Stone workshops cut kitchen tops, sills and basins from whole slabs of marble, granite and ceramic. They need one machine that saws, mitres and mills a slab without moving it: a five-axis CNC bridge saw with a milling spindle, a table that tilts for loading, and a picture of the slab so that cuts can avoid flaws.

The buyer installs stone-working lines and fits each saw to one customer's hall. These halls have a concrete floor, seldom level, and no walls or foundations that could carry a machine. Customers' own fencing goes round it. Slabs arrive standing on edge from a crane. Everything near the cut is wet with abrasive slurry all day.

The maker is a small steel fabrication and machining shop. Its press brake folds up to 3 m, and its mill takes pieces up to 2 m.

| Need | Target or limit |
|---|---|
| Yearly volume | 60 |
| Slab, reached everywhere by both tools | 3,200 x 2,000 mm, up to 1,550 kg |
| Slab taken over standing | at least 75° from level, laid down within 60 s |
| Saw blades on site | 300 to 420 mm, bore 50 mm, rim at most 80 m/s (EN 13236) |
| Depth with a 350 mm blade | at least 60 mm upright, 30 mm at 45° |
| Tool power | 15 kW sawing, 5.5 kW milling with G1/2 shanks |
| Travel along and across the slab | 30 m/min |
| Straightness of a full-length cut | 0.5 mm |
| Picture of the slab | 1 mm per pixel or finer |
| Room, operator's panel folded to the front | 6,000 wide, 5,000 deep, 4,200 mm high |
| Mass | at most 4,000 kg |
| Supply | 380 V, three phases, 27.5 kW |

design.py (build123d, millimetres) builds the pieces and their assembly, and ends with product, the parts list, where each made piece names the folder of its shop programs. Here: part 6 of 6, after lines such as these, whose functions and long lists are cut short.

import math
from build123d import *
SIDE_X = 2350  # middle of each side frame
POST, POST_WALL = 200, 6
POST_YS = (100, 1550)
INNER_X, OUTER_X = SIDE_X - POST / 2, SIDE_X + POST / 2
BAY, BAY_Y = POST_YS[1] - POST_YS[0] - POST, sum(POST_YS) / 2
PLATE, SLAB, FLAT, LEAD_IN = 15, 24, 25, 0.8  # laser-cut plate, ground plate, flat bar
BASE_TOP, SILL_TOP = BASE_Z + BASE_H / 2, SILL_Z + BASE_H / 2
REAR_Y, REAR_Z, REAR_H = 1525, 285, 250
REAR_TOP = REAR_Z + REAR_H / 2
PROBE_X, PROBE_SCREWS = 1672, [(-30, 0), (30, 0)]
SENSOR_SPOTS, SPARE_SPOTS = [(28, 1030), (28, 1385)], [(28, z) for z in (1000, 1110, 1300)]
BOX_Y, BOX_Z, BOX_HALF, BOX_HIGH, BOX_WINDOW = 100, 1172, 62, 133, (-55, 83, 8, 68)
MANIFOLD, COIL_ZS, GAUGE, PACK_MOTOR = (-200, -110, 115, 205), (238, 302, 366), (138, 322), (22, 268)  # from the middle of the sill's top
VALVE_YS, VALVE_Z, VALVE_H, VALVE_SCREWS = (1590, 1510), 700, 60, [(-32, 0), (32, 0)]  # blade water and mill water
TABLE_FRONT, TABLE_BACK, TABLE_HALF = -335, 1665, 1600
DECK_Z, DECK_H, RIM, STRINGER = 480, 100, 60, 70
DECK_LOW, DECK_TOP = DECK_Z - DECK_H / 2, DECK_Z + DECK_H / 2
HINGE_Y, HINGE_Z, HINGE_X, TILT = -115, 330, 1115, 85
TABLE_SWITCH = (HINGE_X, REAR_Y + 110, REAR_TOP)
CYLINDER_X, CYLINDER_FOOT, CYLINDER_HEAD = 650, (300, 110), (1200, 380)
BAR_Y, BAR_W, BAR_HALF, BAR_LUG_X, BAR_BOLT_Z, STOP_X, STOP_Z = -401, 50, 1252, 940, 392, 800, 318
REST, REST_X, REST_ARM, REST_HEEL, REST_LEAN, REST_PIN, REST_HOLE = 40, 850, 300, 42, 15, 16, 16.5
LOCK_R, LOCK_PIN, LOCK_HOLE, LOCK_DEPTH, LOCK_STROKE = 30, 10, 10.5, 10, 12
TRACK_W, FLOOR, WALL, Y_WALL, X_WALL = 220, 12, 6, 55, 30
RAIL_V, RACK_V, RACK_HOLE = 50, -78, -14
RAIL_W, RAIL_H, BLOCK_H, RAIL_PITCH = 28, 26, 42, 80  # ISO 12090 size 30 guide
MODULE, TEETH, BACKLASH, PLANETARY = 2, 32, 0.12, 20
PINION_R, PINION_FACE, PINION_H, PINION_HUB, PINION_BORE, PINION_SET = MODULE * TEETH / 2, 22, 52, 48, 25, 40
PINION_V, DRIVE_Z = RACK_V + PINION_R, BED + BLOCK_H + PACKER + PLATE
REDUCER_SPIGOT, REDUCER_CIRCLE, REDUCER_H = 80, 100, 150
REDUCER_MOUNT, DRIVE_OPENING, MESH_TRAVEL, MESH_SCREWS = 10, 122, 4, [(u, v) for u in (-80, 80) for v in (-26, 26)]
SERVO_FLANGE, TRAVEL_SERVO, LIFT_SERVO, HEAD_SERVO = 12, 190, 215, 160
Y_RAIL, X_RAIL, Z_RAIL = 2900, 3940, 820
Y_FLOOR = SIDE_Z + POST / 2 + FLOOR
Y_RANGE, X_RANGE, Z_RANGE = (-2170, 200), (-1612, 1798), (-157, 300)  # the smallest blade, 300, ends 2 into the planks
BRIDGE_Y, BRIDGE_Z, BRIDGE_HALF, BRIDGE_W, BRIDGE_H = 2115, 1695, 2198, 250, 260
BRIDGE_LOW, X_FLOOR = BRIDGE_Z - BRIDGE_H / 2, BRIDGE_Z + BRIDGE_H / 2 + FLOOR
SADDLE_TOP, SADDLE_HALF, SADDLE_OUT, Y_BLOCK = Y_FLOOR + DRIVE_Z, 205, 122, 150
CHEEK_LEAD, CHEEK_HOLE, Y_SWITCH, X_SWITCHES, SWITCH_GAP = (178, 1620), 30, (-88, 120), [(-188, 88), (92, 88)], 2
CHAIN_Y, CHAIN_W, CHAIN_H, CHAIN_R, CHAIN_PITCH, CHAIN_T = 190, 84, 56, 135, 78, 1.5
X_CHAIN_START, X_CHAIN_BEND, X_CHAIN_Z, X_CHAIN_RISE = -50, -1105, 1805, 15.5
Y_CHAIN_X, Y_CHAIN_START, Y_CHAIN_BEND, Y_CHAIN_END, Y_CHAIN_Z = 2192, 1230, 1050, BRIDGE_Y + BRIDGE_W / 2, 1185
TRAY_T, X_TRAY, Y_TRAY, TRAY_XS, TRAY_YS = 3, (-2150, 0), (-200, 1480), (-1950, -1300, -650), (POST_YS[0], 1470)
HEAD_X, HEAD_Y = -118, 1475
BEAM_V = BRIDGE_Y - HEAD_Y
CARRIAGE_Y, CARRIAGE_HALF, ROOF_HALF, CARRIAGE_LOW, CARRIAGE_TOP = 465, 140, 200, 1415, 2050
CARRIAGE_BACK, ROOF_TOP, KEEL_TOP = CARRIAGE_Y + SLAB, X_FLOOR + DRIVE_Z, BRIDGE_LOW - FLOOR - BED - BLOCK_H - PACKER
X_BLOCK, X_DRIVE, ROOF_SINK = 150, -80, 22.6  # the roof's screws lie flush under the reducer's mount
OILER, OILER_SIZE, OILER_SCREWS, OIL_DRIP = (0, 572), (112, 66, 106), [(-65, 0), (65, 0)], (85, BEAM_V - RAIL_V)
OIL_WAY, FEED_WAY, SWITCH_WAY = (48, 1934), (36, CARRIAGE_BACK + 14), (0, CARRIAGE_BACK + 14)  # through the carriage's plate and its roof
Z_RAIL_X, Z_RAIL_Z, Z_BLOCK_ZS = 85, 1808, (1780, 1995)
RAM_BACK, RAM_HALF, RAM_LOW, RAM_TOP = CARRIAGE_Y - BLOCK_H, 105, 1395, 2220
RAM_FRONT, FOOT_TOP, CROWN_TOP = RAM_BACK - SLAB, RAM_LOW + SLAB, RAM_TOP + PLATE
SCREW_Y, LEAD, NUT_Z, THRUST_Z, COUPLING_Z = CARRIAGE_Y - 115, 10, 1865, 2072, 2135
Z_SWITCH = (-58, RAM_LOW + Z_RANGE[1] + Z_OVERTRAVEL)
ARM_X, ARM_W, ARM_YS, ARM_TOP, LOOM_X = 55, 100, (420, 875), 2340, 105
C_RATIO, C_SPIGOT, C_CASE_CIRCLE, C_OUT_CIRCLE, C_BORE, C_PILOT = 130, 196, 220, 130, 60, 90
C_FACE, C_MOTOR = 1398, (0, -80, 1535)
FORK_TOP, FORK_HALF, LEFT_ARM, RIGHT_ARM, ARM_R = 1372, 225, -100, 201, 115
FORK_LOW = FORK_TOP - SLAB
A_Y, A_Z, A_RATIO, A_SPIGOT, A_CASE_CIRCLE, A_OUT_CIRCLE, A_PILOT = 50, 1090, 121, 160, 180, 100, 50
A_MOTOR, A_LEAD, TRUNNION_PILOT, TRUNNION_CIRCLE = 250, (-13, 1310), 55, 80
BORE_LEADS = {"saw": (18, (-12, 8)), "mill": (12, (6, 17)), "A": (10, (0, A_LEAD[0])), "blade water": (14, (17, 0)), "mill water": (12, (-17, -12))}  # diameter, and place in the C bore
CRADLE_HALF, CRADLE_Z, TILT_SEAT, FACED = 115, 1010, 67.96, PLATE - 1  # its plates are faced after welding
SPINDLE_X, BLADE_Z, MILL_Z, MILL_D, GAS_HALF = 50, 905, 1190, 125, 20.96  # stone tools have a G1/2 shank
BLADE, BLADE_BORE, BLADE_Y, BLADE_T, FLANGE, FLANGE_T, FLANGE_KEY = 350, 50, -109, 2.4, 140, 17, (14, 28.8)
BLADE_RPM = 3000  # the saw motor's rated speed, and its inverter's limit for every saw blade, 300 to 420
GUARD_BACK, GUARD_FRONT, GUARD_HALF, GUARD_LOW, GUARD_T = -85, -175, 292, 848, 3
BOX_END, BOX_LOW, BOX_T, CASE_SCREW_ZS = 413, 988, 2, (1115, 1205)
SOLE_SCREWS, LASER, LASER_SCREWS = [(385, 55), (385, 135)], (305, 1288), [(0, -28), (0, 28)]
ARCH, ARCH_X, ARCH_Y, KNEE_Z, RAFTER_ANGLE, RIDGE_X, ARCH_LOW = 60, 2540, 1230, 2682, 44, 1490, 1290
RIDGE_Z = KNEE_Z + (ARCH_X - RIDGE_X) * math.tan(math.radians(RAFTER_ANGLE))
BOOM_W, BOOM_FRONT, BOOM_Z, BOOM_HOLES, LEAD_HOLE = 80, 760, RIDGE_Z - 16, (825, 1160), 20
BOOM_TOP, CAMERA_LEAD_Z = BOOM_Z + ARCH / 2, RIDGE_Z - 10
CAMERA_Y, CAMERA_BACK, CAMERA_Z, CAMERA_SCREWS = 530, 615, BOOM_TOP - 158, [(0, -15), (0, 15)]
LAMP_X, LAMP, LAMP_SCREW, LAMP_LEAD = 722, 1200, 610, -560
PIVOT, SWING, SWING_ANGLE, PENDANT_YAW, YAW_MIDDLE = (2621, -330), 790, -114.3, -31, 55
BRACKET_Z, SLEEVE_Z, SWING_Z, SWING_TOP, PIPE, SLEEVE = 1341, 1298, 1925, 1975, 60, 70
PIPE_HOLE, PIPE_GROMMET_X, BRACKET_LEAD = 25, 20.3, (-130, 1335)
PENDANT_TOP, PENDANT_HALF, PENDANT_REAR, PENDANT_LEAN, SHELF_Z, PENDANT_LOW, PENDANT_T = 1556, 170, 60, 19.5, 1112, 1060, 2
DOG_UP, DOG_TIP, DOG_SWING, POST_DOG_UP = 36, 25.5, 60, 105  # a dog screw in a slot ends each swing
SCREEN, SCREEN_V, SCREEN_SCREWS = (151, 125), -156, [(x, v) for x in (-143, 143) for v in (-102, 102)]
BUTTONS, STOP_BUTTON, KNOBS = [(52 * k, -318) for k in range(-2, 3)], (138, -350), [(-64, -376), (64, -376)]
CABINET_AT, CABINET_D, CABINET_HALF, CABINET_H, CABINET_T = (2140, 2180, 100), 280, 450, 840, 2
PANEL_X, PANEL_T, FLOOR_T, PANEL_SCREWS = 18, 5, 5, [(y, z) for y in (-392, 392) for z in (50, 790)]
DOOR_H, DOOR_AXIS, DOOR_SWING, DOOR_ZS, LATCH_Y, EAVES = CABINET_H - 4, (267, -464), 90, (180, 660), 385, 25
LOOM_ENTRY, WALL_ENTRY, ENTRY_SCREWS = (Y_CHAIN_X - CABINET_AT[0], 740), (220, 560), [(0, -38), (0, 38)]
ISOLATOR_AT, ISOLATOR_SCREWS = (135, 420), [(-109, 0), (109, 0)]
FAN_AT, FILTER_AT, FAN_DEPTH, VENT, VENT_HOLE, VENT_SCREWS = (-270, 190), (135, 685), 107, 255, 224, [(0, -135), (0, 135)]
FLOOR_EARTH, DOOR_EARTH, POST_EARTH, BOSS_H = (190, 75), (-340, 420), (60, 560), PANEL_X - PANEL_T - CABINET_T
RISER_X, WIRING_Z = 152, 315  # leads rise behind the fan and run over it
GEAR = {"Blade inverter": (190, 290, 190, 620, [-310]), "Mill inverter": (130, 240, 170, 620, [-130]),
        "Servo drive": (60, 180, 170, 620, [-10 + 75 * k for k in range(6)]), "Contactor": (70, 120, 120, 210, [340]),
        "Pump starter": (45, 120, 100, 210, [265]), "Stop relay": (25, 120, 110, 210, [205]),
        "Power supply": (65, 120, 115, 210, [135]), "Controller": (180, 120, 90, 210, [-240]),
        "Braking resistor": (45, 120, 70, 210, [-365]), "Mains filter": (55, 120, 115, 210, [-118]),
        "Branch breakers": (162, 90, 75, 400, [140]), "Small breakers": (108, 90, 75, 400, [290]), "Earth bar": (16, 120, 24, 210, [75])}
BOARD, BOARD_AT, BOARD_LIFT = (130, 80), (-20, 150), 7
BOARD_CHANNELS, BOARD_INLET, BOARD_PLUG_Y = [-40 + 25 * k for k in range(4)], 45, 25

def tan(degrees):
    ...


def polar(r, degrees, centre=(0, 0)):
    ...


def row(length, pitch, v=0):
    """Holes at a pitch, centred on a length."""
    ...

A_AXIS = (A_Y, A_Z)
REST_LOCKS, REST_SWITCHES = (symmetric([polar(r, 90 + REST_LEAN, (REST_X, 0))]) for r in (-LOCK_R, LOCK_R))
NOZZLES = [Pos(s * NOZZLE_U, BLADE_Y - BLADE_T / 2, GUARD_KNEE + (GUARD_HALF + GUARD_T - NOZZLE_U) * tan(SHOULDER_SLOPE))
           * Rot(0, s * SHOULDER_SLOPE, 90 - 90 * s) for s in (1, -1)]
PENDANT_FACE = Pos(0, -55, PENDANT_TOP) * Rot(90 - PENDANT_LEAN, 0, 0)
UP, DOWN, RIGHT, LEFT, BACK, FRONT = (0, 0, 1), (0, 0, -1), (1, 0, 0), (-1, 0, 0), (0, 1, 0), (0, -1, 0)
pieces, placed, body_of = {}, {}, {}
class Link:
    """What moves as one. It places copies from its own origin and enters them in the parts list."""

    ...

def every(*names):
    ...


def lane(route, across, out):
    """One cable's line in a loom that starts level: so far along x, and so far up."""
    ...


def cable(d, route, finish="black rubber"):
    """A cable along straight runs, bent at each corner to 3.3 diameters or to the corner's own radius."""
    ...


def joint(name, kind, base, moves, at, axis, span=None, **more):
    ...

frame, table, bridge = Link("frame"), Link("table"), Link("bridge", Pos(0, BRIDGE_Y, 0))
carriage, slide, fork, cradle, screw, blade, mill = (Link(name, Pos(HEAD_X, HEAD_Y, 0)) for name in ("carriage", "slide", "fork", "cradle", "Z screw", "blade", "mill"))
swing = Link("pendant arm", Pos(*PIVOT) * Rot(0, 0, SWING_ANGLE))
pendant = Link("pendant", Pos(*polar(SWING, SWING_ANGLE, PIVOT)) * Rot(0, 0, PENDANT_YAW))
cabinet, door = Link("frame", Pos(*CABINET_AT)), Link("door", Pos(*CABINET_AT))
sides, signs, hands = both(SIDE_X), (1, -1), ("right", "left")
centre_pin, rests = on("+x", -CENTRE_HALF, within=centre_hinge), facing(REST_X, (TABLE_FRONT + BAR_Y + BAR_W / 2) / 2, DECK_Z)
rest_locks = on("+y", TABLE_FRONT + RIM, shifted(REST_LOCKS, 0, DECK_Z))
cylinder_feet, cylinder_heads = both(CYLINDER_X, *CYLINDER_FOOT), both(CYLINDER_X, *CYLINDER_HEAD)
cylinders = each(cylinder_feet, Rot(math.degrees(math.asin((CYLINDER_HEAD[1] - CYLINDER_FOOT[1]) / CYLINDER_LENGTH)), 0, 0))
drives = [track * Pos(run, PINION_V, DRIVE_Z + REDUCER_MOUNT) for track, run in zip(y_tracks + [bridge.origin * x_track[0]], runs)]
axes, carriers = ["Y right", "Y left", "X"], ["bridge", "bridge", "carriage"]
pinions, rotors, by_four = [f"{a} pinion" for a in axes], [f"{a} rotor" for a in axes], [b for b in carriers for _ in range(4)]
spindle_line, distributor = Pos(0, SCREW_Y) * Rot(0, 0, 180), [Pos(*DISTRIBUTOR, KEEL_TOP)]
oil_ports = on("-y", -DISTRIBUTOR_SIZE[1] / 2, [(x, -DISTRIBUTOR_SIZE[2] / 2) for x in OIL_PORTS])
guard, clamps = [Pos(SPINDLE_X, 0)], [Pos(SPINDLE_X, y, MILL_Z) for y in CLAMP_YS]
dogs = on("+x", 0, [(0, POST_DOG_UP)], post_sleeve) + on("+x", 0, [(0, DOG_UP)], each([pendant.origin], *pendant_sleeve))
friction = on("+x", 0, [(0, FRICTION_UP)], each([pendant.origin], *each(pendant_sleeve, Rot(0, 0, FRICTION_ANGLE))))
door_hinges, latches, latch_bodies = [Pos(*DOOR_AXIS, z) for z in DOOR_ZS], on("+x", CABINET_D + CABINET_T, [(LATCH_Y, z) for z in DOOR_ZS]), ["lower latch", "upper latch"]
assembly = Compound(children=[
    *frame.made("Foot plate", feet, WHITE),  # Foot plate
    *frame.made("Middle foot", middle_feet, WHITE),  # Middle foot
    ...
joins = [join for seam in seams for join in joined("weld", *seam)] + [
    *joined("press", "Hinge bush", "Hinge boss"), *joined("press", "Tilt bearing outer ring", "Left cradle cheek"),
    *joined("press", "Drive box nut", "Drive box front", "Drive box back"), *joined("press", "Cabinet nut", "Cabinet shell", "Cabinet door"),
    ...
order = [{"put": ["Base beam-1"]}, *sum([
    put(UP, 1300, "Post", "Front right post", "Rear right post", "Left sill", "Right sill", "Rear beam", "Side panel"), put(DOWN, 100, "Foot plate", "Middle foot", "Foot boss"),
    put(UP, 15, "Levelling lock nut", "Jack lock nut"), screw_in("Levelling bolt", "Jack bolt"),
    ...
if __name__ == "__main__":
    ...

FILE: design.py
    # The loom: the cabinet's front wall, a drip loop, Y chain, duct, X chain, cable arm and down the slide
    wall_y, entry_z, riser_y, chain_y, upper = CABINET_AT[1] - CABINET_HALF, CABINET_AT[2] + LOOM_ENTRY[1], Y_TRAY[1] + 100, BRIDGE_Y + CHAIN_Y, Y_CHAIN_Z + 2 * CHAIN_R
    rise_z = X_CHAIN_Z + CHAIN_R * (1 + tan(45 - X_CHAIN_RISE / 2))
    top_z = rise_z + (HEAD_X + LOOM_X - X_CHAIN_BEND + CHAIN_R) * tan(X_CHAIN_RISE)
    loom = (frame.via((Y_CHAIN_X, wall_y + 50, entry_z), (Y_CHAIN_X, wall_y - 35, entry_z, 70), (Y_CHAIN_X, riser_y, entry_z - 80, 60), (Y_CHAIN_X, riser_y, Y_CHAIN_Z, 80),
                      (Y_CHAIN_X, Y_CHAIN_BEND - CHAIN_R, Y_CHAIN_Z, CHAIN_R))
            + bridge.via((Y_CHAIN_X, Y_CHAIN_BEND - CHAIN_R - BRIDGE_Y, upper, CHAIN_R), (Y_CHAIN_X, CHAIN_Y, upper, 86), (190, CHAIN_Y, upper, 75), (190, CHAIN_Y, X_CHAIN_Z, 75),
                         (X_CHAIN_BEND - CHAIN_R, CHAIN_Y, X_CHAIN_Z, CHAIN_R))
            + slide.via((X_CHAIN_BEND - CHAIN_R - HEAD_X, chain_y - HEAD_Y, rise_z, CHAIN_R), (LOOM_X, chain_y - HEAD_Y, top_z, 86), (LOOM_X, 0, top_z, 80), (LOOM_X, 0, 2050)))

    def fed(name, k, across, out, corners):
        """From the top of a driver into the loom, and along so many of its corners."""
        line = lane(loom, across, out)[:corners]
        x, y, top = line[0][1].X, CABINET_AT[1] + GEAR[name][4][k], CABINET_AT[2] + GEAR[name][3]
        return frame.via((x, y - 18, top), (x, y - 18, line[0][1].Z)) + line[1:]

    def watered(k, across):
        """From the top of a valve into the loom, above its drip loop."""
        line, x = lane(loom, across, -11)[3:], INNER_X - 70
        return frame.via((x, VALVE_YS[k], VALVE_Z + VALVE_H / 2), (x, VALVE_YS[k], 780), (line[0][1].X, line[0][1].Y, 950)) + line

    def down_the_bore(name, route, turn_z, rest):
        d, spot = BORE_LEADS[name]
        return cable(d, route + slide.via((*spot, 1800), (*spot, 1520)) + fork.via((*spot, turn_z)) + rest)

    def through_wall(n, dx=0):
        """From the wiring space through the cabinet's front wall, in row n."""
        x, z = WALL_ENTRY[0] + dx, WALL_ENTRY[1] + 32 - 16 * n
        return cabinet.via((x, 75 + 16 * n - CABINET_HALF, WIRING_Z), (x, 75 + 16 * n - CABINET_HALF, z), (x, -CABINET_HALF - 55, z))

    def outside(n, *rest):
        """On along the outside of the right frame."""
        route = through_wall(n)
        _, y, z = route[-1][1]
        return route + frame.via((OUTER_X + 12, y, z), *[(OUTER_X + 12, p[0], z) if len(p) == 1 else p for p in rest])

    def down_behind_post(n, dx, z):
        route = through_wall(n, dx)
        return route + frame.via((route[-1][1].X, route[-1][1].Y, z))

    def to_wiring_space(x, y, z, dx):
        return cabinet.via((x, y, z), (RISER_X, y, z), (RISER_X, y, WIRING_Z), (WALL_ENTRY[0] + dx, y, WIRING_Z))

    def from_gear(name, shift=0, dx=0, z=180):
        return to_wiring_space(PANEL_X + GEAR[name][2], GEAR[name][4][0] + shift, z, dx)

    def from_board(channel, dx=0):
        return to_wiring_space(PANEL_X + 20, BOARD_AT[0] + BOARD_CHANNELS[channel], BOARD_AT[1] + BOARD_PLUG_Y, dx)

    def to_valve(k, n, dx, x):
        route = through_wall(n, dx)
        _, y, z = route[-1][1]
        return route + frame.via((x, y, z), (x, VALVE_YS[k], z), (x, VALVE_YS[k], VALVE_Z - VALVE_H / 2))

    def oil_line(k, s, *rest):
        """From an outlet of the lubricator through the carriage plate, on the right or the left."""
        x, z = polar(4, 90 * k, (s * OIL_WAY[0], OIL_WAY[1]))
        return cable(4, carriage.via((x, oiler_y, z), (x, rest[0][1], z), *[(s * u, v, w) for u, v, w in rest]), "white plastic")

    def from_port(k, *rest):
        """From a fitting of the distributor onto the keel."""
        x, y, z = (distributor[0] * oil_ports[k] * Pos(0, 0, 13)).position
        lane_y, lane_z = y - 40 - 6 * k, KEEL_TOP + 6
        return cable(4, carriage.via((x, y, z), (x, y - 10, z), (x, lane_y, lane_z), (rest[0][0], lane_y, lane_z), *rest), "white plastic")

    def link(d, x, z, *ends):
        """A lead between two terminals on the panel, by way of the wiring space at z."""
        (y0, z0), (y1, z1) = ends
        return cable(d, cabinet.via((x, y0, z0), (x, y0, z), (x, y1, z), (x, y1, z1)))

    def arch(side, *rest):
        y = ARCH_Y + side
        return frame.via((OUTER_X + 38 - side, BOX_Y + BOX_HALF, ARCH_LOW - 30), (OUTER_X + 38 - side, y, ARCH_LOW - 30), (ARCH_X, y, ARCH_LOW - 30), (ARCH_X, y, KNEE_Z), (RIDGE_X, y, RIDGE_Z), *rest)

    earth_x, earth_y, EARTH = PANEL_X + GEAR["Earth bar"][2], GEAR["Earth bar"][4][0], "green plastic"
    y_socket, lead_x, lead_z = SIDE_X + PINION_V + 78, PIVOT[0] + BRACKET_LEAD[0], BRACKET_LEAD[1]
    servo_top, behind_rail, lower_rail = REDUCER_MOUNT + REDUCER_H + TRAVEL_SERVO, CARRIAGE_Y - 8, BEAM_V - RAIL_V
    oiler_y, plate_edge, z_plug = OILER[1] - OILER_SIZE[1] / 2, (-CARRIAGE_HALF - 8, CARRIAGE_Y + 10), (SCREW_Y - 78, CROWN_TOP + LIFT_SERVO - 38)
    y_plug, x_plug = SADDLE_TOP + servo_top - 45, (X_DRIVE, BEAM_V - PINION_V - 78, ROOF_TOP + servo_top - 30)
    # Rails: 380 V three-phase, 63 A, with earth, from the mains through Isolator (fuses, 300 mA trip), Contactor, Mains filter and Branch breakers;
    # 24 V, 20 A from Power supply, which is fed ahead of Contactor through the 4 A of Small breakers. Its 0 V is earthed.
    # Earth: from Earth bar to a screw of its own on the cabinet, the door and the frame, and by each motor's cable to its link.
    # Saw motor: Blade inverter, 4 x 6 mm2. Mill spindle: Mill inverter, 4 x 2.5 mm2. Both cables have a thermistor pair, which trips the inverter.
    # Blade inverter runs a saw blade at BLADE_RPM at most, whatever Controller asks; on overspeed its SLS (IEC 61800-5-2) starts SS1.
    # The limit is locked by the safety password. The motor's upper range is released only with the blade off, for a small wheel marked for that speed (EN 13236).
    # Pump: the 10 A of Small breakers and Pump starter, 4 x 1.5 mm2.
    # Y right, Y left, X, Z, C and A servos: Servo drive 1 to 6, each on a hybrid cable of 4 x 1.5 mm2 with encoder, brake and signal pairs.
    # Z brake and A brake: the two-pole safe brake outputs of their own drivers, with varistors; a driver holds its axis until its brake has closed.
    # Blade water, mill water, table up and table down: the four outputs of Output board, 1 A each, fused and switched on the live side.
    # Each water valve's flow switch: an input of Controller, which runs a spindle only while its water flows.
    # Overtravel switches, Z switch and line laser: the signal pairs of the nearest servo's cable. Probe, light sensors, table switch and rest switches: Controller.
    # The table rises only with both rest switches made, and a spindle starts only with both open. C and A are limited by their absolute encoders.
    # Screen, buttons, camera and lights: 24 V and signals from Controller, through Junction box. Fan: Power supply.
    # The stop button opens both channels of Stop relay: stop category 1 of IEC 60204-1. Its instant contacts drop Pump starter and start SS1 in every driver:
    # X and Y brake in 20 mm, Z and A close their brakes under torque, and the blade stops from BLADE_RPM in 1 s on Braking resistor.
    # After 3 s its delayed contacts take away the drivers' torque, Contactor and the 24 V of Output board, which shuts the water.
    # Cable ties, and the braided sleeves on the leads inside the arch and the pendant's arm, are not drawn
    cables = [
        # From the neck's grommet to the spindles the leads hang free, and bow sideways as A tilts
        down_the_bore("saw", fed("Blade inverter", 0, -1, -11, 14), 1290, cradle.via((-30, 215, 1290), (-30, 215, CRADLE_Z))),
        down_the_bore("mill", fed("Mill inverter", 0, 15, -11, 14), 1300, cradle.via((SPINDLE_X, 203, 1300), (SPINDLE_X, 203, MILL_Z + 15))),
        down_the_bore("A", fed("Servo drive", 5, 28, -11, 14), A_LEAD[1], fork.via((270, *A_LEAD), (365, A_Y, A_LEAD[1]), (365, A_Y, A_Z + 67))),
        cable(10, fed("Servo drive", 4, 1, 11, 14) + slide.via((53, C_MOTOR[1], 1850), (53, C_MOTOR[1], C_MOTOR[2] + HEAD_SERVO - 30))),
        cable(12, fed("Servo drive", 3, 15, 11, 12) + slide.via((140, 745, 2510, 70), (90, 605, 2440, 70), (80, 480, z_plug[1]), (80, *z_plug), (14, *z_plug))),
        # The X servo's lead has a loop behind the Z cover, which pays out as the slide rises
        cable(12, fed("Servo drive", 2, 29, 11, 12) + slide.via((105, 735, 2475, 45)) + carriage.via((X_DRIVE - 210, x_plug[1], 2500, 60), (*x_plug[:2], 2320, 60), x_plug)),
        *[cable(12, fed("Servo drive", k, across, 11, 6) + bridge.via((Y_CHAIN_X + across, CHEEK_LEAD[0], upper + 11), (Y_CHAIN_X + across, *CHEEK_LEAD), (s * y_socket, *CHEEK_LEAD),
                                                                     (s * y_socket, CHEEK_LEAD[0], y_plug), (s * y_socket, 14, y_plug))) for k, across, s in ((0, -27, 1), (1, -13, -1))],
        *[cable(4, bridge.via((s * (SIDE_X + Y_SWITCH[0]), s * Y_SWITCH[1], SADDLE_TOP + 22), (s * (SIDE_X + Y_SWITCH[0]), s * Y_SWITCH[1], y_plug - 10), (s * y_socket, s * Y_SWITCH[1], y_plug - 10), (s * y_socket, s * 14, y_plug - 10))) for s in signs],
        *[cable(4, carriage.via((u, BEAM_V + v, ROOF_TOP + 22), (u, BEAM_V + v, ROOF_TOP + 45), (u, BEAM_V + 122, ROOF_TOP + 45), (X_DRIVE - out, BEAM_V + 122, ROOF_TOP + 45), (X_DRIVE - out, BEAM_V + 122, x_plug[2] - low),
                                (X_DRIVE - out, x_plug[1], x_plug[2] - low), (X_DRIVE - 14, x_plug[1], x_plug[2] - low))) for (u, v), out, low in zip(X_SWITCHES, (78, 72), (10, 20))],
        cable(4, carriage.via((Z_SWITCH[0] + 6, SWITCH_WAY[1], Z_SWITCH[1]), (*SWITCH_WAY, Z_SWITCH[1]), (*SWITCH_WAY, 2035), (X_DRIVE, 565, 2035), (X_DRIVE, 565, x_plug[2] - 15),
                              (X_DRIVE, x_plug[1] - 14, x_plug[2] - 15))),
        # Water: the main feeds both valves. One hose goes through the saw motor's jacket to both nozzles, the other through the mill's jacket and its tool
        cable(19, frame.via((INNER_X - 65, CABINET_AT[1] + 900, 10), (INNER_X - 65, wall_y - 12, 10), (INNER_X - 65, wall_y - 12, 560), (INNER_X - 65, VALVE_YS[0], 560), (INNER_X - 65, VALVE_YS[0], VALVE_Z - VALVE_H / 2))),
        cable(19, frame.via((INNER_X - 65, VALVE_YS[0] - 23, VALVE_Z - 15), (INNER_X - 65, VALVE_YS[1] + 23, VALVE_Z - 15))),
        down_the_bore("blade water", watered(0, -31), 1295, cradle.via((125, 215, 1295), (125, 215, CRADLE_Z))),
        down_the_bore("mill water", watered(1, -17), 1315, cradle.via((-52, 40, 1315), (-52, 250, 1315), (SPINDLE_X - 35, 250, MILL_Z + 25), (SPINDLE_X - 35, GUARD_BACK + 270, MILL_Z + 25))),
        # The right nozzle's hose runs low behind the guard, and so swings past the drive box as A tilts
        *[cable(12, cradle.via(*[(SPINDLE_X + s * u, *rest) for u, *rest in (*behind, (375, BLADE_Y - BLADE_T / 2, 1062, 50))], tuple((guard[0] * nozzle * Pos(9, 0, 23)).position)))
          for s, nozzle, behind in zip(signs, NOZZLES, ([(100, -50, 925), (245, -50, 925), (375, BLADE_Y, 975, 50)], [(100, -50, 975), (375, -50, 975, 50)]))],
        # Oil: the upper X rail, the four Z blocks, the ball nut, and through the distributor the two lower X blocks
        cable(4, carriage.via((OILER_SIZE[0] / 2, OIL_DRIP[1], ROOF_TOP + 45), (*OIL_DRIP, ROOF_TOP + 45), (*OIL_DRIP, ROOF_TOP - PLATE)), "white plastic"),
        *[oil_line(k, s, (Z_RAIL_X, behind_rail, 1920), (Z_RAIL_X, behind_rail, Z_BLOCK_ZS[1] - 49)) for k, s in ((1, 1), (5, -1))],
        *[oil_line(k, s, (Z_RAIL_X, behind_rail, 1880), (Z_RAIL_X, behind_rail, Z_BLOCK_ZS[0] + 49)) for k, s in ((0, 1), (6, -1))],
        oil_line(2, 1, (56, RAM_BACK + 9, NUT_Z + 3), (26, RAM_BACK + 9, NUT_Z + 3), (26, SCREW_Y + 31, NUT_Z + 3)),
        *[from_port(k, (s * 70, lower_rail, 1513), (s * (X_BLOCK - 49), lower_rail, 1513)) for k, s in ((0, -1), (2, 1))],
        from_port(1, (0, CARRIAGE_BACK + 30, KEEL_TOP + 6), (plate_edge[0], CARRIAGE_BACK + 30, KEEL_TOP + 6), (*plate_edge, KEEL_TOP + 6), (*plate_edge, 1640), (plate_edge[0], FEED_WAY[1], 1640),
                  (*FEED_WAY, 1640), (*FEED_WAY, 1995), (FEED_WAY[0], oiler_y, 1995)),
        cable(10, from_gear("Controller", 70) + outside(0, (1400,), (OUTER_X + 55, BOX_Y, 700), (OUTER_X + 55, BOX_Y, BOX_Z - 242))),
        cable(10, from_gear("Pump starter") + outside(1, (1300,), (SIDE_X + 40, 1180, SILL_TOP + 366), (SIDE_X + 40, BAY_Y + 95, SILL_TOP + 366))),
        cable(5, from_gear("Stop relay") + outside(0.5, (1400,), (OUTER_X + 64, BOX_Y, 692), (OUTER_X + 64, BOX_Y, BOX_Z - 242))),
        *[cable(4, from_board(k) + outside(n, (1000,), (SIDE_X + 168, 900, SILL_TOP + z), (SIDE_X + 168, BAY_Y - 107, SILL_TOP + z))) for k, n, z in ((2, 1.9, COIL_ZS[2]), (3, 2.2, COIL_ZS[1]))],
        cable(5, from_gear("Controller", 40) + down_behind_post(3, 0, 395) + frame.via((2220, 1675, 395), (2150, 1606, 395), (PROBE_X + 50, 1606, 395), (PROBE_X + 50, 1606, REAR_TOP + 25),
                                                                                       (PROBE_X + 50, REAR_Y, REAR_TOP + 25), (PROBE_X + 21, REAR_Y, REAR_TOP + 25))),
        cable(5, from_gear("Controller", 55, 7) + down_behind_post(3, 7, 380) + frame.via((2220, 1675, 380), (2150, 1606, 380), (-2150, 1606, 380), (-2220, 1665, 380), (-2300, 1665, 380), (-2300, 1665, 950),
                                                                                          (10 - INNER_X, 1730, 980), (28 - INNER_X, 1760, SENSOR_SPOTS[0][1]), (28 - INNER_X, 1716, SENSOR_SPOTS[0][1]))),
        cable(4, from_gear("Controller", 25, 13) + down_behind_post(3, 13, 345) + frame.via((TABLE_SWITCH[0] + 200, 1675, 345), (*TABLE_SWITCH[:2], 345), (*TABLE_SWITCH[:2], TABLE_SWITCH[2] - 22))),
        cable(5, frame.via(*[(28 - INNER_X, y, SENSOR_SPOTS[k][1]) for k, y in ((0, 1716), (0, 1740), (1, 1740), (1, 1716))])),
        # The rest switches: under the rear beam, along the base beam, and onto the table at its hinge line
        *[cable(4, from_gear("Controller", 30 + 10 * k, 19, 150) + down_behind_post(3 + k, 19, 140 + 5 * k)
                + frame.via((1595 - 5 * k, 1675, 140 + 5 * k), (1595 - 5 * k, POST + 8, 140 + 5 * k), (1595 - 5 * k, POST + 8, BASE_TOP + 8), (1595 - 5 * k, 115 + 6 * k, BASE_TOP + 8),
                            (s * 1030, 115 + 6 * k, BASE_TOP + 8), (s * 1030, 115 + 6 * k, 394), (s * 1030, -20, 394))
                + table.via((s * 1030, HINGE_Y, HINGE_Z), (s * 1030, -215, DECK_LOW), (s * 1030, -215, DECK_Z + z), (x, -215, DECK_Z + z), (x, TABLE_FRONT + RIM + 22, DECK_Z + z)))
          for k, (s, (x, z)) in enumerate(zip(signs, REST_SWITCHES))],
        *[cable(4, from_board(k, -8) + to_valve(k, 2.5 + k / 2, -8, INNER_X - 25 - 6 * k)) for k in (0, 1)],
        *[cable(4, from_gear("Controller", 55 + 10 * k, -8, 150) + to_valve(k, 3.5 + k / 2, -8, INNER_X - 38 - 6 * k)) for k in (0, 1)],
        cable(8, frame.via((lead_x, BOX_Y, BOX_Z + BOX_HIGH), (lead_x, BOX_Y, lead_z), (lead_x, PIVOT[1], lead_z), (*PIVOT, lead_z)) + swing.via((0, 0, SWING_Z), (SWING, 0, SWING_Z))
              + pendant.via((0, 0, PENDANT_TOP - 90), *[tuple((PENDANT_FACE * Pos(0, SCREEN_V, w)).position) for w in (-88, -45)])),
        *[cable(3, pendant.via(*[tuple((PENDANT_FACE * Pos(*point)).position) for point in ((u, v, -35), (u, v, -62), (0.9 * u, SCREEN_V - 100, -62), (0.9 * u, SCREEN_V - 100, -45))]))
          for u, v in (*BUTTONS, STOP_BUTTON, *KNOBS)],
        cable(4, fork.via((LASER[0], A_Y - ARM_R - BOX_T, LASER[1]), (LASER[0], A_Y, LASER[1]), (LASER[0], A_Y, A_Z + 55), (A_MOTOR + HEAD_SERVO - 60, A_Y, A_Z + 55))),
        cable(6, arch(-9, (0, ARCH_Y - 9, CAMERA_LEAD_Z), (0, BOOM_HOLES[1], CAMERA_LEAD_Z), (0, BOOM_HOLES[1], BOOM_TOP + 70), (30, 980, BOOM_TOP + 18), (0, BOOM_HOLES[0], BOOM_TOP + 50), (0, BOOM_HOLES[0], BOOM_Z),
                      (27, BOOM_FRONT - 60, BOOM_Z), (27, CAMERA_Y + 40, BOOM_Z), (27, CAMERA_Y + 40, CAMERA_Z + 40)), "#e8792b plastic"),
        *[cable(5, arch(side, (s * (LAMP_X + LAMP_LEAD), ARCH_Y + side, RIDGE_Z), (s * (LAMP_X + LAMP_LEAD), ARCH_Y + side, RIDGE_Z - ARCH / 2))) for s, side in ((1, -2), (-1, 4))],
        cable(24, cabinet.via((ISOLATOR_AT[0], 900, -88), (ISOLATOR_AT[0], CABINET_HALF + 40, -88), (ISOLATOR_AT[0], CABINET_HALF + 40, ISOLATOR_AT[1] - 75))),
        cable(16, cabinet.via((ISOLATOR_AT[0], CABINET_HALF, ISOLATOR_AT[1]), (ISOLATOR_AT[0], 350, ISOLATOR_AT[1]), (110, 350, 210))),
        link(14, 70, 275, (330, 210), (-108, 210)), link(14, 40, 260, (-128, 210), (75, 310)), link(12, 55, 265, (105, 310), (-280, 330)), link(9, 85, 275, (140, 310), (-175, 380)),
        link(6, 60, 275, (-375, 210), (-330, 330)),
        *[cable(6, cabinet.via((PANEL_X + GEAR["Branch breakers"][2], 160, 380), (130, 160, 380), (130, y + (18 if y > 160 else -24), 380), (130, y + (18 if y > 160 else -24), 440))) for y in GEAR["Servo drive"][4]],
        # Bus and torque-off lines from driver to driver, and the pump's coil
        *[link(5, 170, 415, (y + 15, 440), (y + 60, 440)) for y in GEAR["Servo drive"][4][:-1]],
        link(5, 100, 290, (-210, 210), (-150, 380)), link(5, 100, 270, (-300, 210), (-240, 330)), link(4, 115, 290, (205, 210), (365, 440)), link(4, 100, 35, (-260, 90), (265, 90)),
        # Earth wires
        cable(8, cabinet.via((ISOLATOR_AT[0] + 14, CABINET_HALF, ISOLATOR_AT[1]), (ISOLATOR_AT[0] + 14, 400, ISOLATOR_AT[1]), (165, 400, 195), (165, earth_y, 195), (earth_x, earth_y, 195)), EARTH),
        cable(5, cabinet.via((earth_x, earth_y, 105), (FLOOR_EARTH[0], earth_y, 105), (*FLOOR_EARTH, CABINET_T + BOSS_H + 7)), EARTH),
        cable(5, to_wiring_space(earth_x, earth_y, 125, 20) + cabinet.via((240, -425, WIRING_Z), (240, -425, DOOR_EARTH[1])) + door.via((240, *DOOR_EARTH), (CABINET_D - BOSS_H - 7, *DOOR_EARTH)), EARTH),
        cable(6, to_wiring_space(earth_x, earth_y, 160, 0) + through_wall(1.5)[:-1]
              + frame.via((2360, 1690, 668), (SIDE_X + POST_EARTH[0], 1690, 668), (SIDE_X + POST_EARTH[0], 1690, POST_EARTH[1]), (SIDE_X + POST_EARTH[0], POST_YS[1] + POST / 2 + 7, POST_EARTH[1])), EARTH),
        # From the contactor's two sides through the small breakers to the pump's starter and the supply
        link(9, 50, 255, (368, 210), (305, 310)), link(6, 75, 260, (244, 310), (285, 210)), link(9, 30, 250, (340, 210), (275, 310)), link(6, 40, 280, (255, 310), (135, 210)),
        link(4, 60, 60, (135, 90), (205, 90)), link(4, 80, 55, (205, 90), (340, 90)),
        link(4, 90, 45, (135, 90), (-200, 90)), link(4, 34, 65, (205, 90), (BOARD_AT[0] + BOARD_INLET, BOARD_AT[1] - BOARD_PLUG_Y - 5)), link(5, 34, 65, (-170, 90), (BOARD_AT[0], BOARD_AT[1] - BOARD_PLUG_Y - 5)), link(5, 100, 250, (-180, 210), (-10, 440)),
        cable(4, from_gear("Power supply", 0, 28) + cabinet.via((248, -425, WIRING_Z)) + door.via((248, -425, FAN_AT[1]), (248, FAN_AT[0] - VENT_HOLE / 2, FAN_AT[1]))),
        # Oil: two hoses from the power pack to each cylinder
        *[cable(14, frame.via((OUTER_X + 16, BAY_Y + MANIFOLD[1], SILL_TOP + 155 + n), (OUTER_X + 16, 1180 + n, SILL_TOP + 155 + n), (OUTER_X + 16, 1180 + n, 72), (s * CYLINDER_X + 420, 1180 + n, 72))
                + Link(barrel, place).via((200, port, 0), (75, port, 0))) for s, barrel, place in zip(signs, ("right barrel", "left barrel"), cylinders) for n, port in ((-8 - 16 * s, 115), (8 - 16 * s, 155))],
    ]

    a_axis, turns = fork.at(0, *A_AXIS), 360 / (2 * math.pi * PINION_R)
    rests_up = {f"{side} slab rest": 90 + REST_LEAN for side in hands}
    plungers_out, plungers_in = ({f"{side} rest plunger": stroke for side in hands} for stroke in (LOCK_STROKE, 0))
    # The holes for each X rail are drilled in one set-up, through a full-length bushed jig
    rail_holes = {name: {"general": "ISO 2768-mK", "features": [{"at": [x, v, -FLOOR / 2], "d": 8, "position": 0.7} for x, _ in row(X_RAIL, RAIL_PITCH)]}
                  for name, v in (("X trough floor", RAIL_V), ("Lower rail seat", 0))}

    product = {
        "name": "Five-axis CNC bridge saw for stone",
        "yearly": 60,
        "pieces": pieces,
        "bodies": {body: [copy for copy in placed if body_of[copy] == body] for body in dict.fromkeys(body_of.values())},
        "joins": joins,
        "joints": [
            joint("Y", "slide", "frame", "bridge", bridge.at(SIDE_X + RAIL_V, 0, Y_FLOOR + RAIL_H), BACK, Y_RANGE),
            joint("X", "slide", "bridge", "carriage", bridge.at(HEAD_X, -RAIL_V, X_FLOOR + RAIL_H), RIGHT, X_RANGE),
            joint("Z", "slide", "carriage", "slide", slide.at(Z_RAIL_X, RAM_BACK + RAIL_H, Z_RAIL_Z), UP, Z_RANGE),
            joint("C", "hinge", "slide", "fork", slide.at(0, 0, FOOT_TOP), UP, (-180, 180)),
            joint("A", "hinge", "fork", "cradle", a_axis, RIGHT, (0, 90)),
            # Seen from its nut the blade turns clockwise: it tightens the left-hand nut and throws its spray at the flap
            joint("blade", "hinge", "cradle", "blade", cradle.at(SPINDLE_X, 0, BLADE_Z), BACK),
            joint("mill", "hinge", "cradle", "mill", cradle.at(SPINDLE_X, 0, MILL_Z), FRONT),
            # The controller tilts the table only with the bridge parked at the back, the head up and tilted, and both rests raised
            joint("table", "hinge", "frame", "table", (0, HINGE_Y, HINGE_Z), RIGHT, (0, TILT), after={"Y": Y_RANGE[1], "Z": Z_RANGE[1], "A": 90, **rests_up}),
            *[joint(body, "hinge", carrier, body, drive.position, UP) for bodies in (pinions, rotors) for body, carrier, drive in zip(bodies, carriers, drives)],
            joint("Z screw", "hinge", "slide", "Z screw", slide.at(0, SCREW_Y, THRUST_Z), UP),
            joint("C rotor", "hinge", "slide", "C rotor", slide.at(*C_MOTOR), UP),
            joint("A rotor", "hinge", "fork", "A rotor", fork.at(A_MOTOR, *A_AXIS), RIGHT),
            *[joint(f"{side} barrel", "hinge", "frame", f"{side} barrel", place.position, RIGHT) for side, place in zip(hands, cylinders)],
            *[joint(f"{side} rod", "slide", f"{side} barrel", f"{side} rod", place.position, place.y_axis.direction, (-3, 638)) for side, place in zip(hands, cylinders)],
            # The stop screws only square a slab on the level table
            *[joint(f"{side} slab stop", "screw", "table", f"{side} slab stop", (s * STOP_X, BAR_Y, DECK_LOW), UP, (0, 180 * (DECK_LOW - PLATE - STOP_Z)), pitch=2) for side, s in zip(hands, signs)],
            *[joint(f"{side} rest plunger", "slide", "table", f"{side} rest plunger", place.position, BACK, (0, LOCK_STROKE)) for side, place in zip(hands, rest_locks)],
            *[joint(f"{side} slab rest", "hinge", "table", f"{side} slab rest", place.position, way, (0, 90 + REST_LEAN), after={f"{side} rest plunger": LOCK_STROKE},
                    holds_by=[f"Rest plunger pin-{k}", f"Slab rest-{k}"]) for k, side, place, way in zip((1, 2), hands, rests, (FRONT, BACK))],
            *[joint(body, "hinge", "door", body, (door.origin * place).position, RIGHT, (0, 90), holds_by=[f"Latch cam-{k}", "Gasket ledge-1"]) for k, body, place in zip((1, 2), latch_bodies, latches)],

            joint("door", "hinge", "frame", "door", cabinet.at(*DOOR_AXIS, DOOR_ZS[0]), DOWN, (0, DOOR_SWING), after=dict.fromkeys(latch_bodies, 90), lifts_off=True),
            joint("pendant arm", "hinge", "frame", "pendant arm", (*PIVOT, SLEEVE_Z), UP, (0, 2 * DOG_SWING)),
            joint("pendant", "hinge", "pendant arm", "pendant", pendant.at(0, 0, PENDANT_TOP), UP, (YAW_MIDDLE - DOG_SWING, YAW_MIDDLE + DOG_SWING), holds_by=["Friction screw-1", "Pendant drop-1"]),
        ],
        "stops": [{"joint": "table", "at": 0, "between": ["Table stringer-1", "Table pad-1"]},
                  *[{"joint": f"{side} slab rest", "at": at, "between": [f"Slab rest-{k + 1}", f"Stop bar pad-{2 * k + n + 1}"]} for k, side in enumerate(hands) for n, at in enumerate((0, 90 + REST_LEAN))]],
        "loops": [{"between": [f"{side} rod", "table"], "at": list(place.position), "axis": RIGHT} for side, place in zip(hands, cylinder_heads)],
        "couples": [
            *[{"follows": pinions[k], "drive": axis, "ratio": s * turns, "between": [f"Pinion-{k + 1}", rack]} for k, (axis, rack, s) in enumerate((("Y", "Y rack-1", 1), ("Y", "Y rack-2", -1), ("X", "X rack-1", 1)))],
            *[{"follows": rotors[k], "drive": pinions[k], "ratio": PLANETARY, "between": [f"Planetary sun-{k + 1}", f"Planetary output-{k + 1}"], "unit": True} for k in range(3)],
            {"follows": "Z screw", "drive": "Z", "ratio": 360 / LEAD, "between": ["Ball screw-1", "Ball nut-1"], "unit": True},
            {"follows": "C rotor", "drive": "C", "ratio": C_RATIO, "between": ["C reducer input-1", "C reducer output-1"], "unit": True},
            {"follows": "A rotor", "drive": "A", "ratio": A_RATIO, "between": ["A reducer input-1", "A reducer output-1"], "unit": True},
        ],
        "drives": [
            {"joint": "Y", "by": ["Travel servo stator-1", "Travel servo rotor-1"], "rated": 2800, "peak": 7000, "speed": 500},
            {"joint": "X", "by": ["Travel servo stator-3", "Travel servo rotor-3"], "rated": 2800, "peak": 7000, "speed": 500},
            {"joint": "Z", "by": ["Z servo stator-1", "Z servo rotor-1"], "rated": 5400, "peak": 13000, "speed": 100, "brake": True},
            {"joint": "C", "by": ["C servo stator-1", "C servo rotor-1"], "rated": 330, "peak": 800, "speed": 90},
            {"joint": "A", "by": ["A servo stator-1", "A servo rotor-1"], "rated": 310, "peak": 800, "speed": 72, "brake": True},
            {"joint": "blade", "by": ["Saw motor stator-1", "Saw motor rotor-1"], "rated": 48, "peak": 72, "speed": BLADE_RPM * 360 // 60},
            {"joint": "mill", "by": ["Mill spindle stator-1", "Mill spindle rotor-1"], "rated": 2.9, "peak": 4.3, "speed": 144000},
            {"joint": "table", "by": ["Cylinder barrel-1", "Cylinder rod-1"], "rated": 16500, "peak": 16500, "speed": 2, "brake": True},
        ],
        "tools": [{"on": "Saw blade-1", "at": cradle.at(SPINDLE_X, BLADE_Y, BLADE_Z), "payload_kg": 5},
                  {"on": "Milling cutter-1", "at": cradle.at(SPINDLE_X, GUARD_BACK - 215, MILL_Z), "payload_kg": 2}],
        "slings": [*[[copy, "bridge", "carriage"] for copy in every("Folding bellows right", "Folding bellows left", "Folding bellows lower right", "Folding bellows lower left")],
                   *[[copy, "frame", "bridge"] for copy in every("Roll-up way cover front", "Roll-up way cover rear", "Rolling cable chain Y")],
                   ["Rolling cable chain X-1", "bridge", "slide"]],
        "bends": [["Splash flap-1", plank] for plank in every("Plank")],  # the flap trails over the work
        "cables": cables,
        "order": order,
        "carries": [{"on": every("Plank"), "newtons": 15200}],  # a 90 mm granite slab, which takes a 400 blade; the 350 cuts 75 deep
        "show": [
            {"move": {"Y": -1100, "X": -1270, "blade": 720}, "seconds": 1}, {"move": {"Z": -125, "blade": 1080}, "seconds": 0.4, "steady": True},
            {"move": {"X": 1230, "blade": 2160}, "seconds": 1.4, "steady": True}, {"move": {"Z": Z_RANGE[1], "blade": 2430}, "seconds": 0.5},
            {"move": {"C": 90, "A": 45, "blade": 2880}, "seconds": 0.8}, {"move": {"Z": -90, "blade": 3240}, "seconds": 0.5},
            {"move": {"Y": -200, "blade": 3960}, "seconds": 1, "steady": True}, {"move": {"Z": Z_RANGE[1]}, "seconds": 0.5},
            {"move": {"A": 90, "C": 0, "mill": 1440}, "seconds": 0.8}, {"move": {"Z": -138, "mill": 2520}, "seconds": 0.5}, {"move": {"X": 330, "mill": 4320}, "seconds": 0.8},
            {"move": {"X": 0, "Z": Z_RANGE[1], "Y": Y_RANGE[1], **plungers_out}, "seconds": 0.8}, {"move": rests_up, "seconds": 0.4}, {"move": plungers_in, "seconds": 0.2},
            {"move": {"table": 70}, "seconds": 1.3}, {"move": {"table": 0}, "seconds": 1.1}],
        "stands": False,
        "mounted": every("Foot plate"),  # each is held down by an M20 floor anchor
        "tolerances": {"together": [["Saddle cheek", "Bridge flange"]], **rail_holes, **{name: {"general": "ISO 2768-mK", "features": [{"at": list(at), "size": "H7", "ra": 1.6}]} for name, at in (
            ("Reducer mount", (0, 0, -5)), ("Thrust housing", (0, 0, 15)), ("Fork top", (0, 0, FORK_LOW + 12)), ("Right cradle cheek", (8, *A_AXIS)))}},
        "spec": {"grams": 3600000, "size": [5200, None, 3800], "volts": 380, "watts": 27500, "use": "wet"},
    }
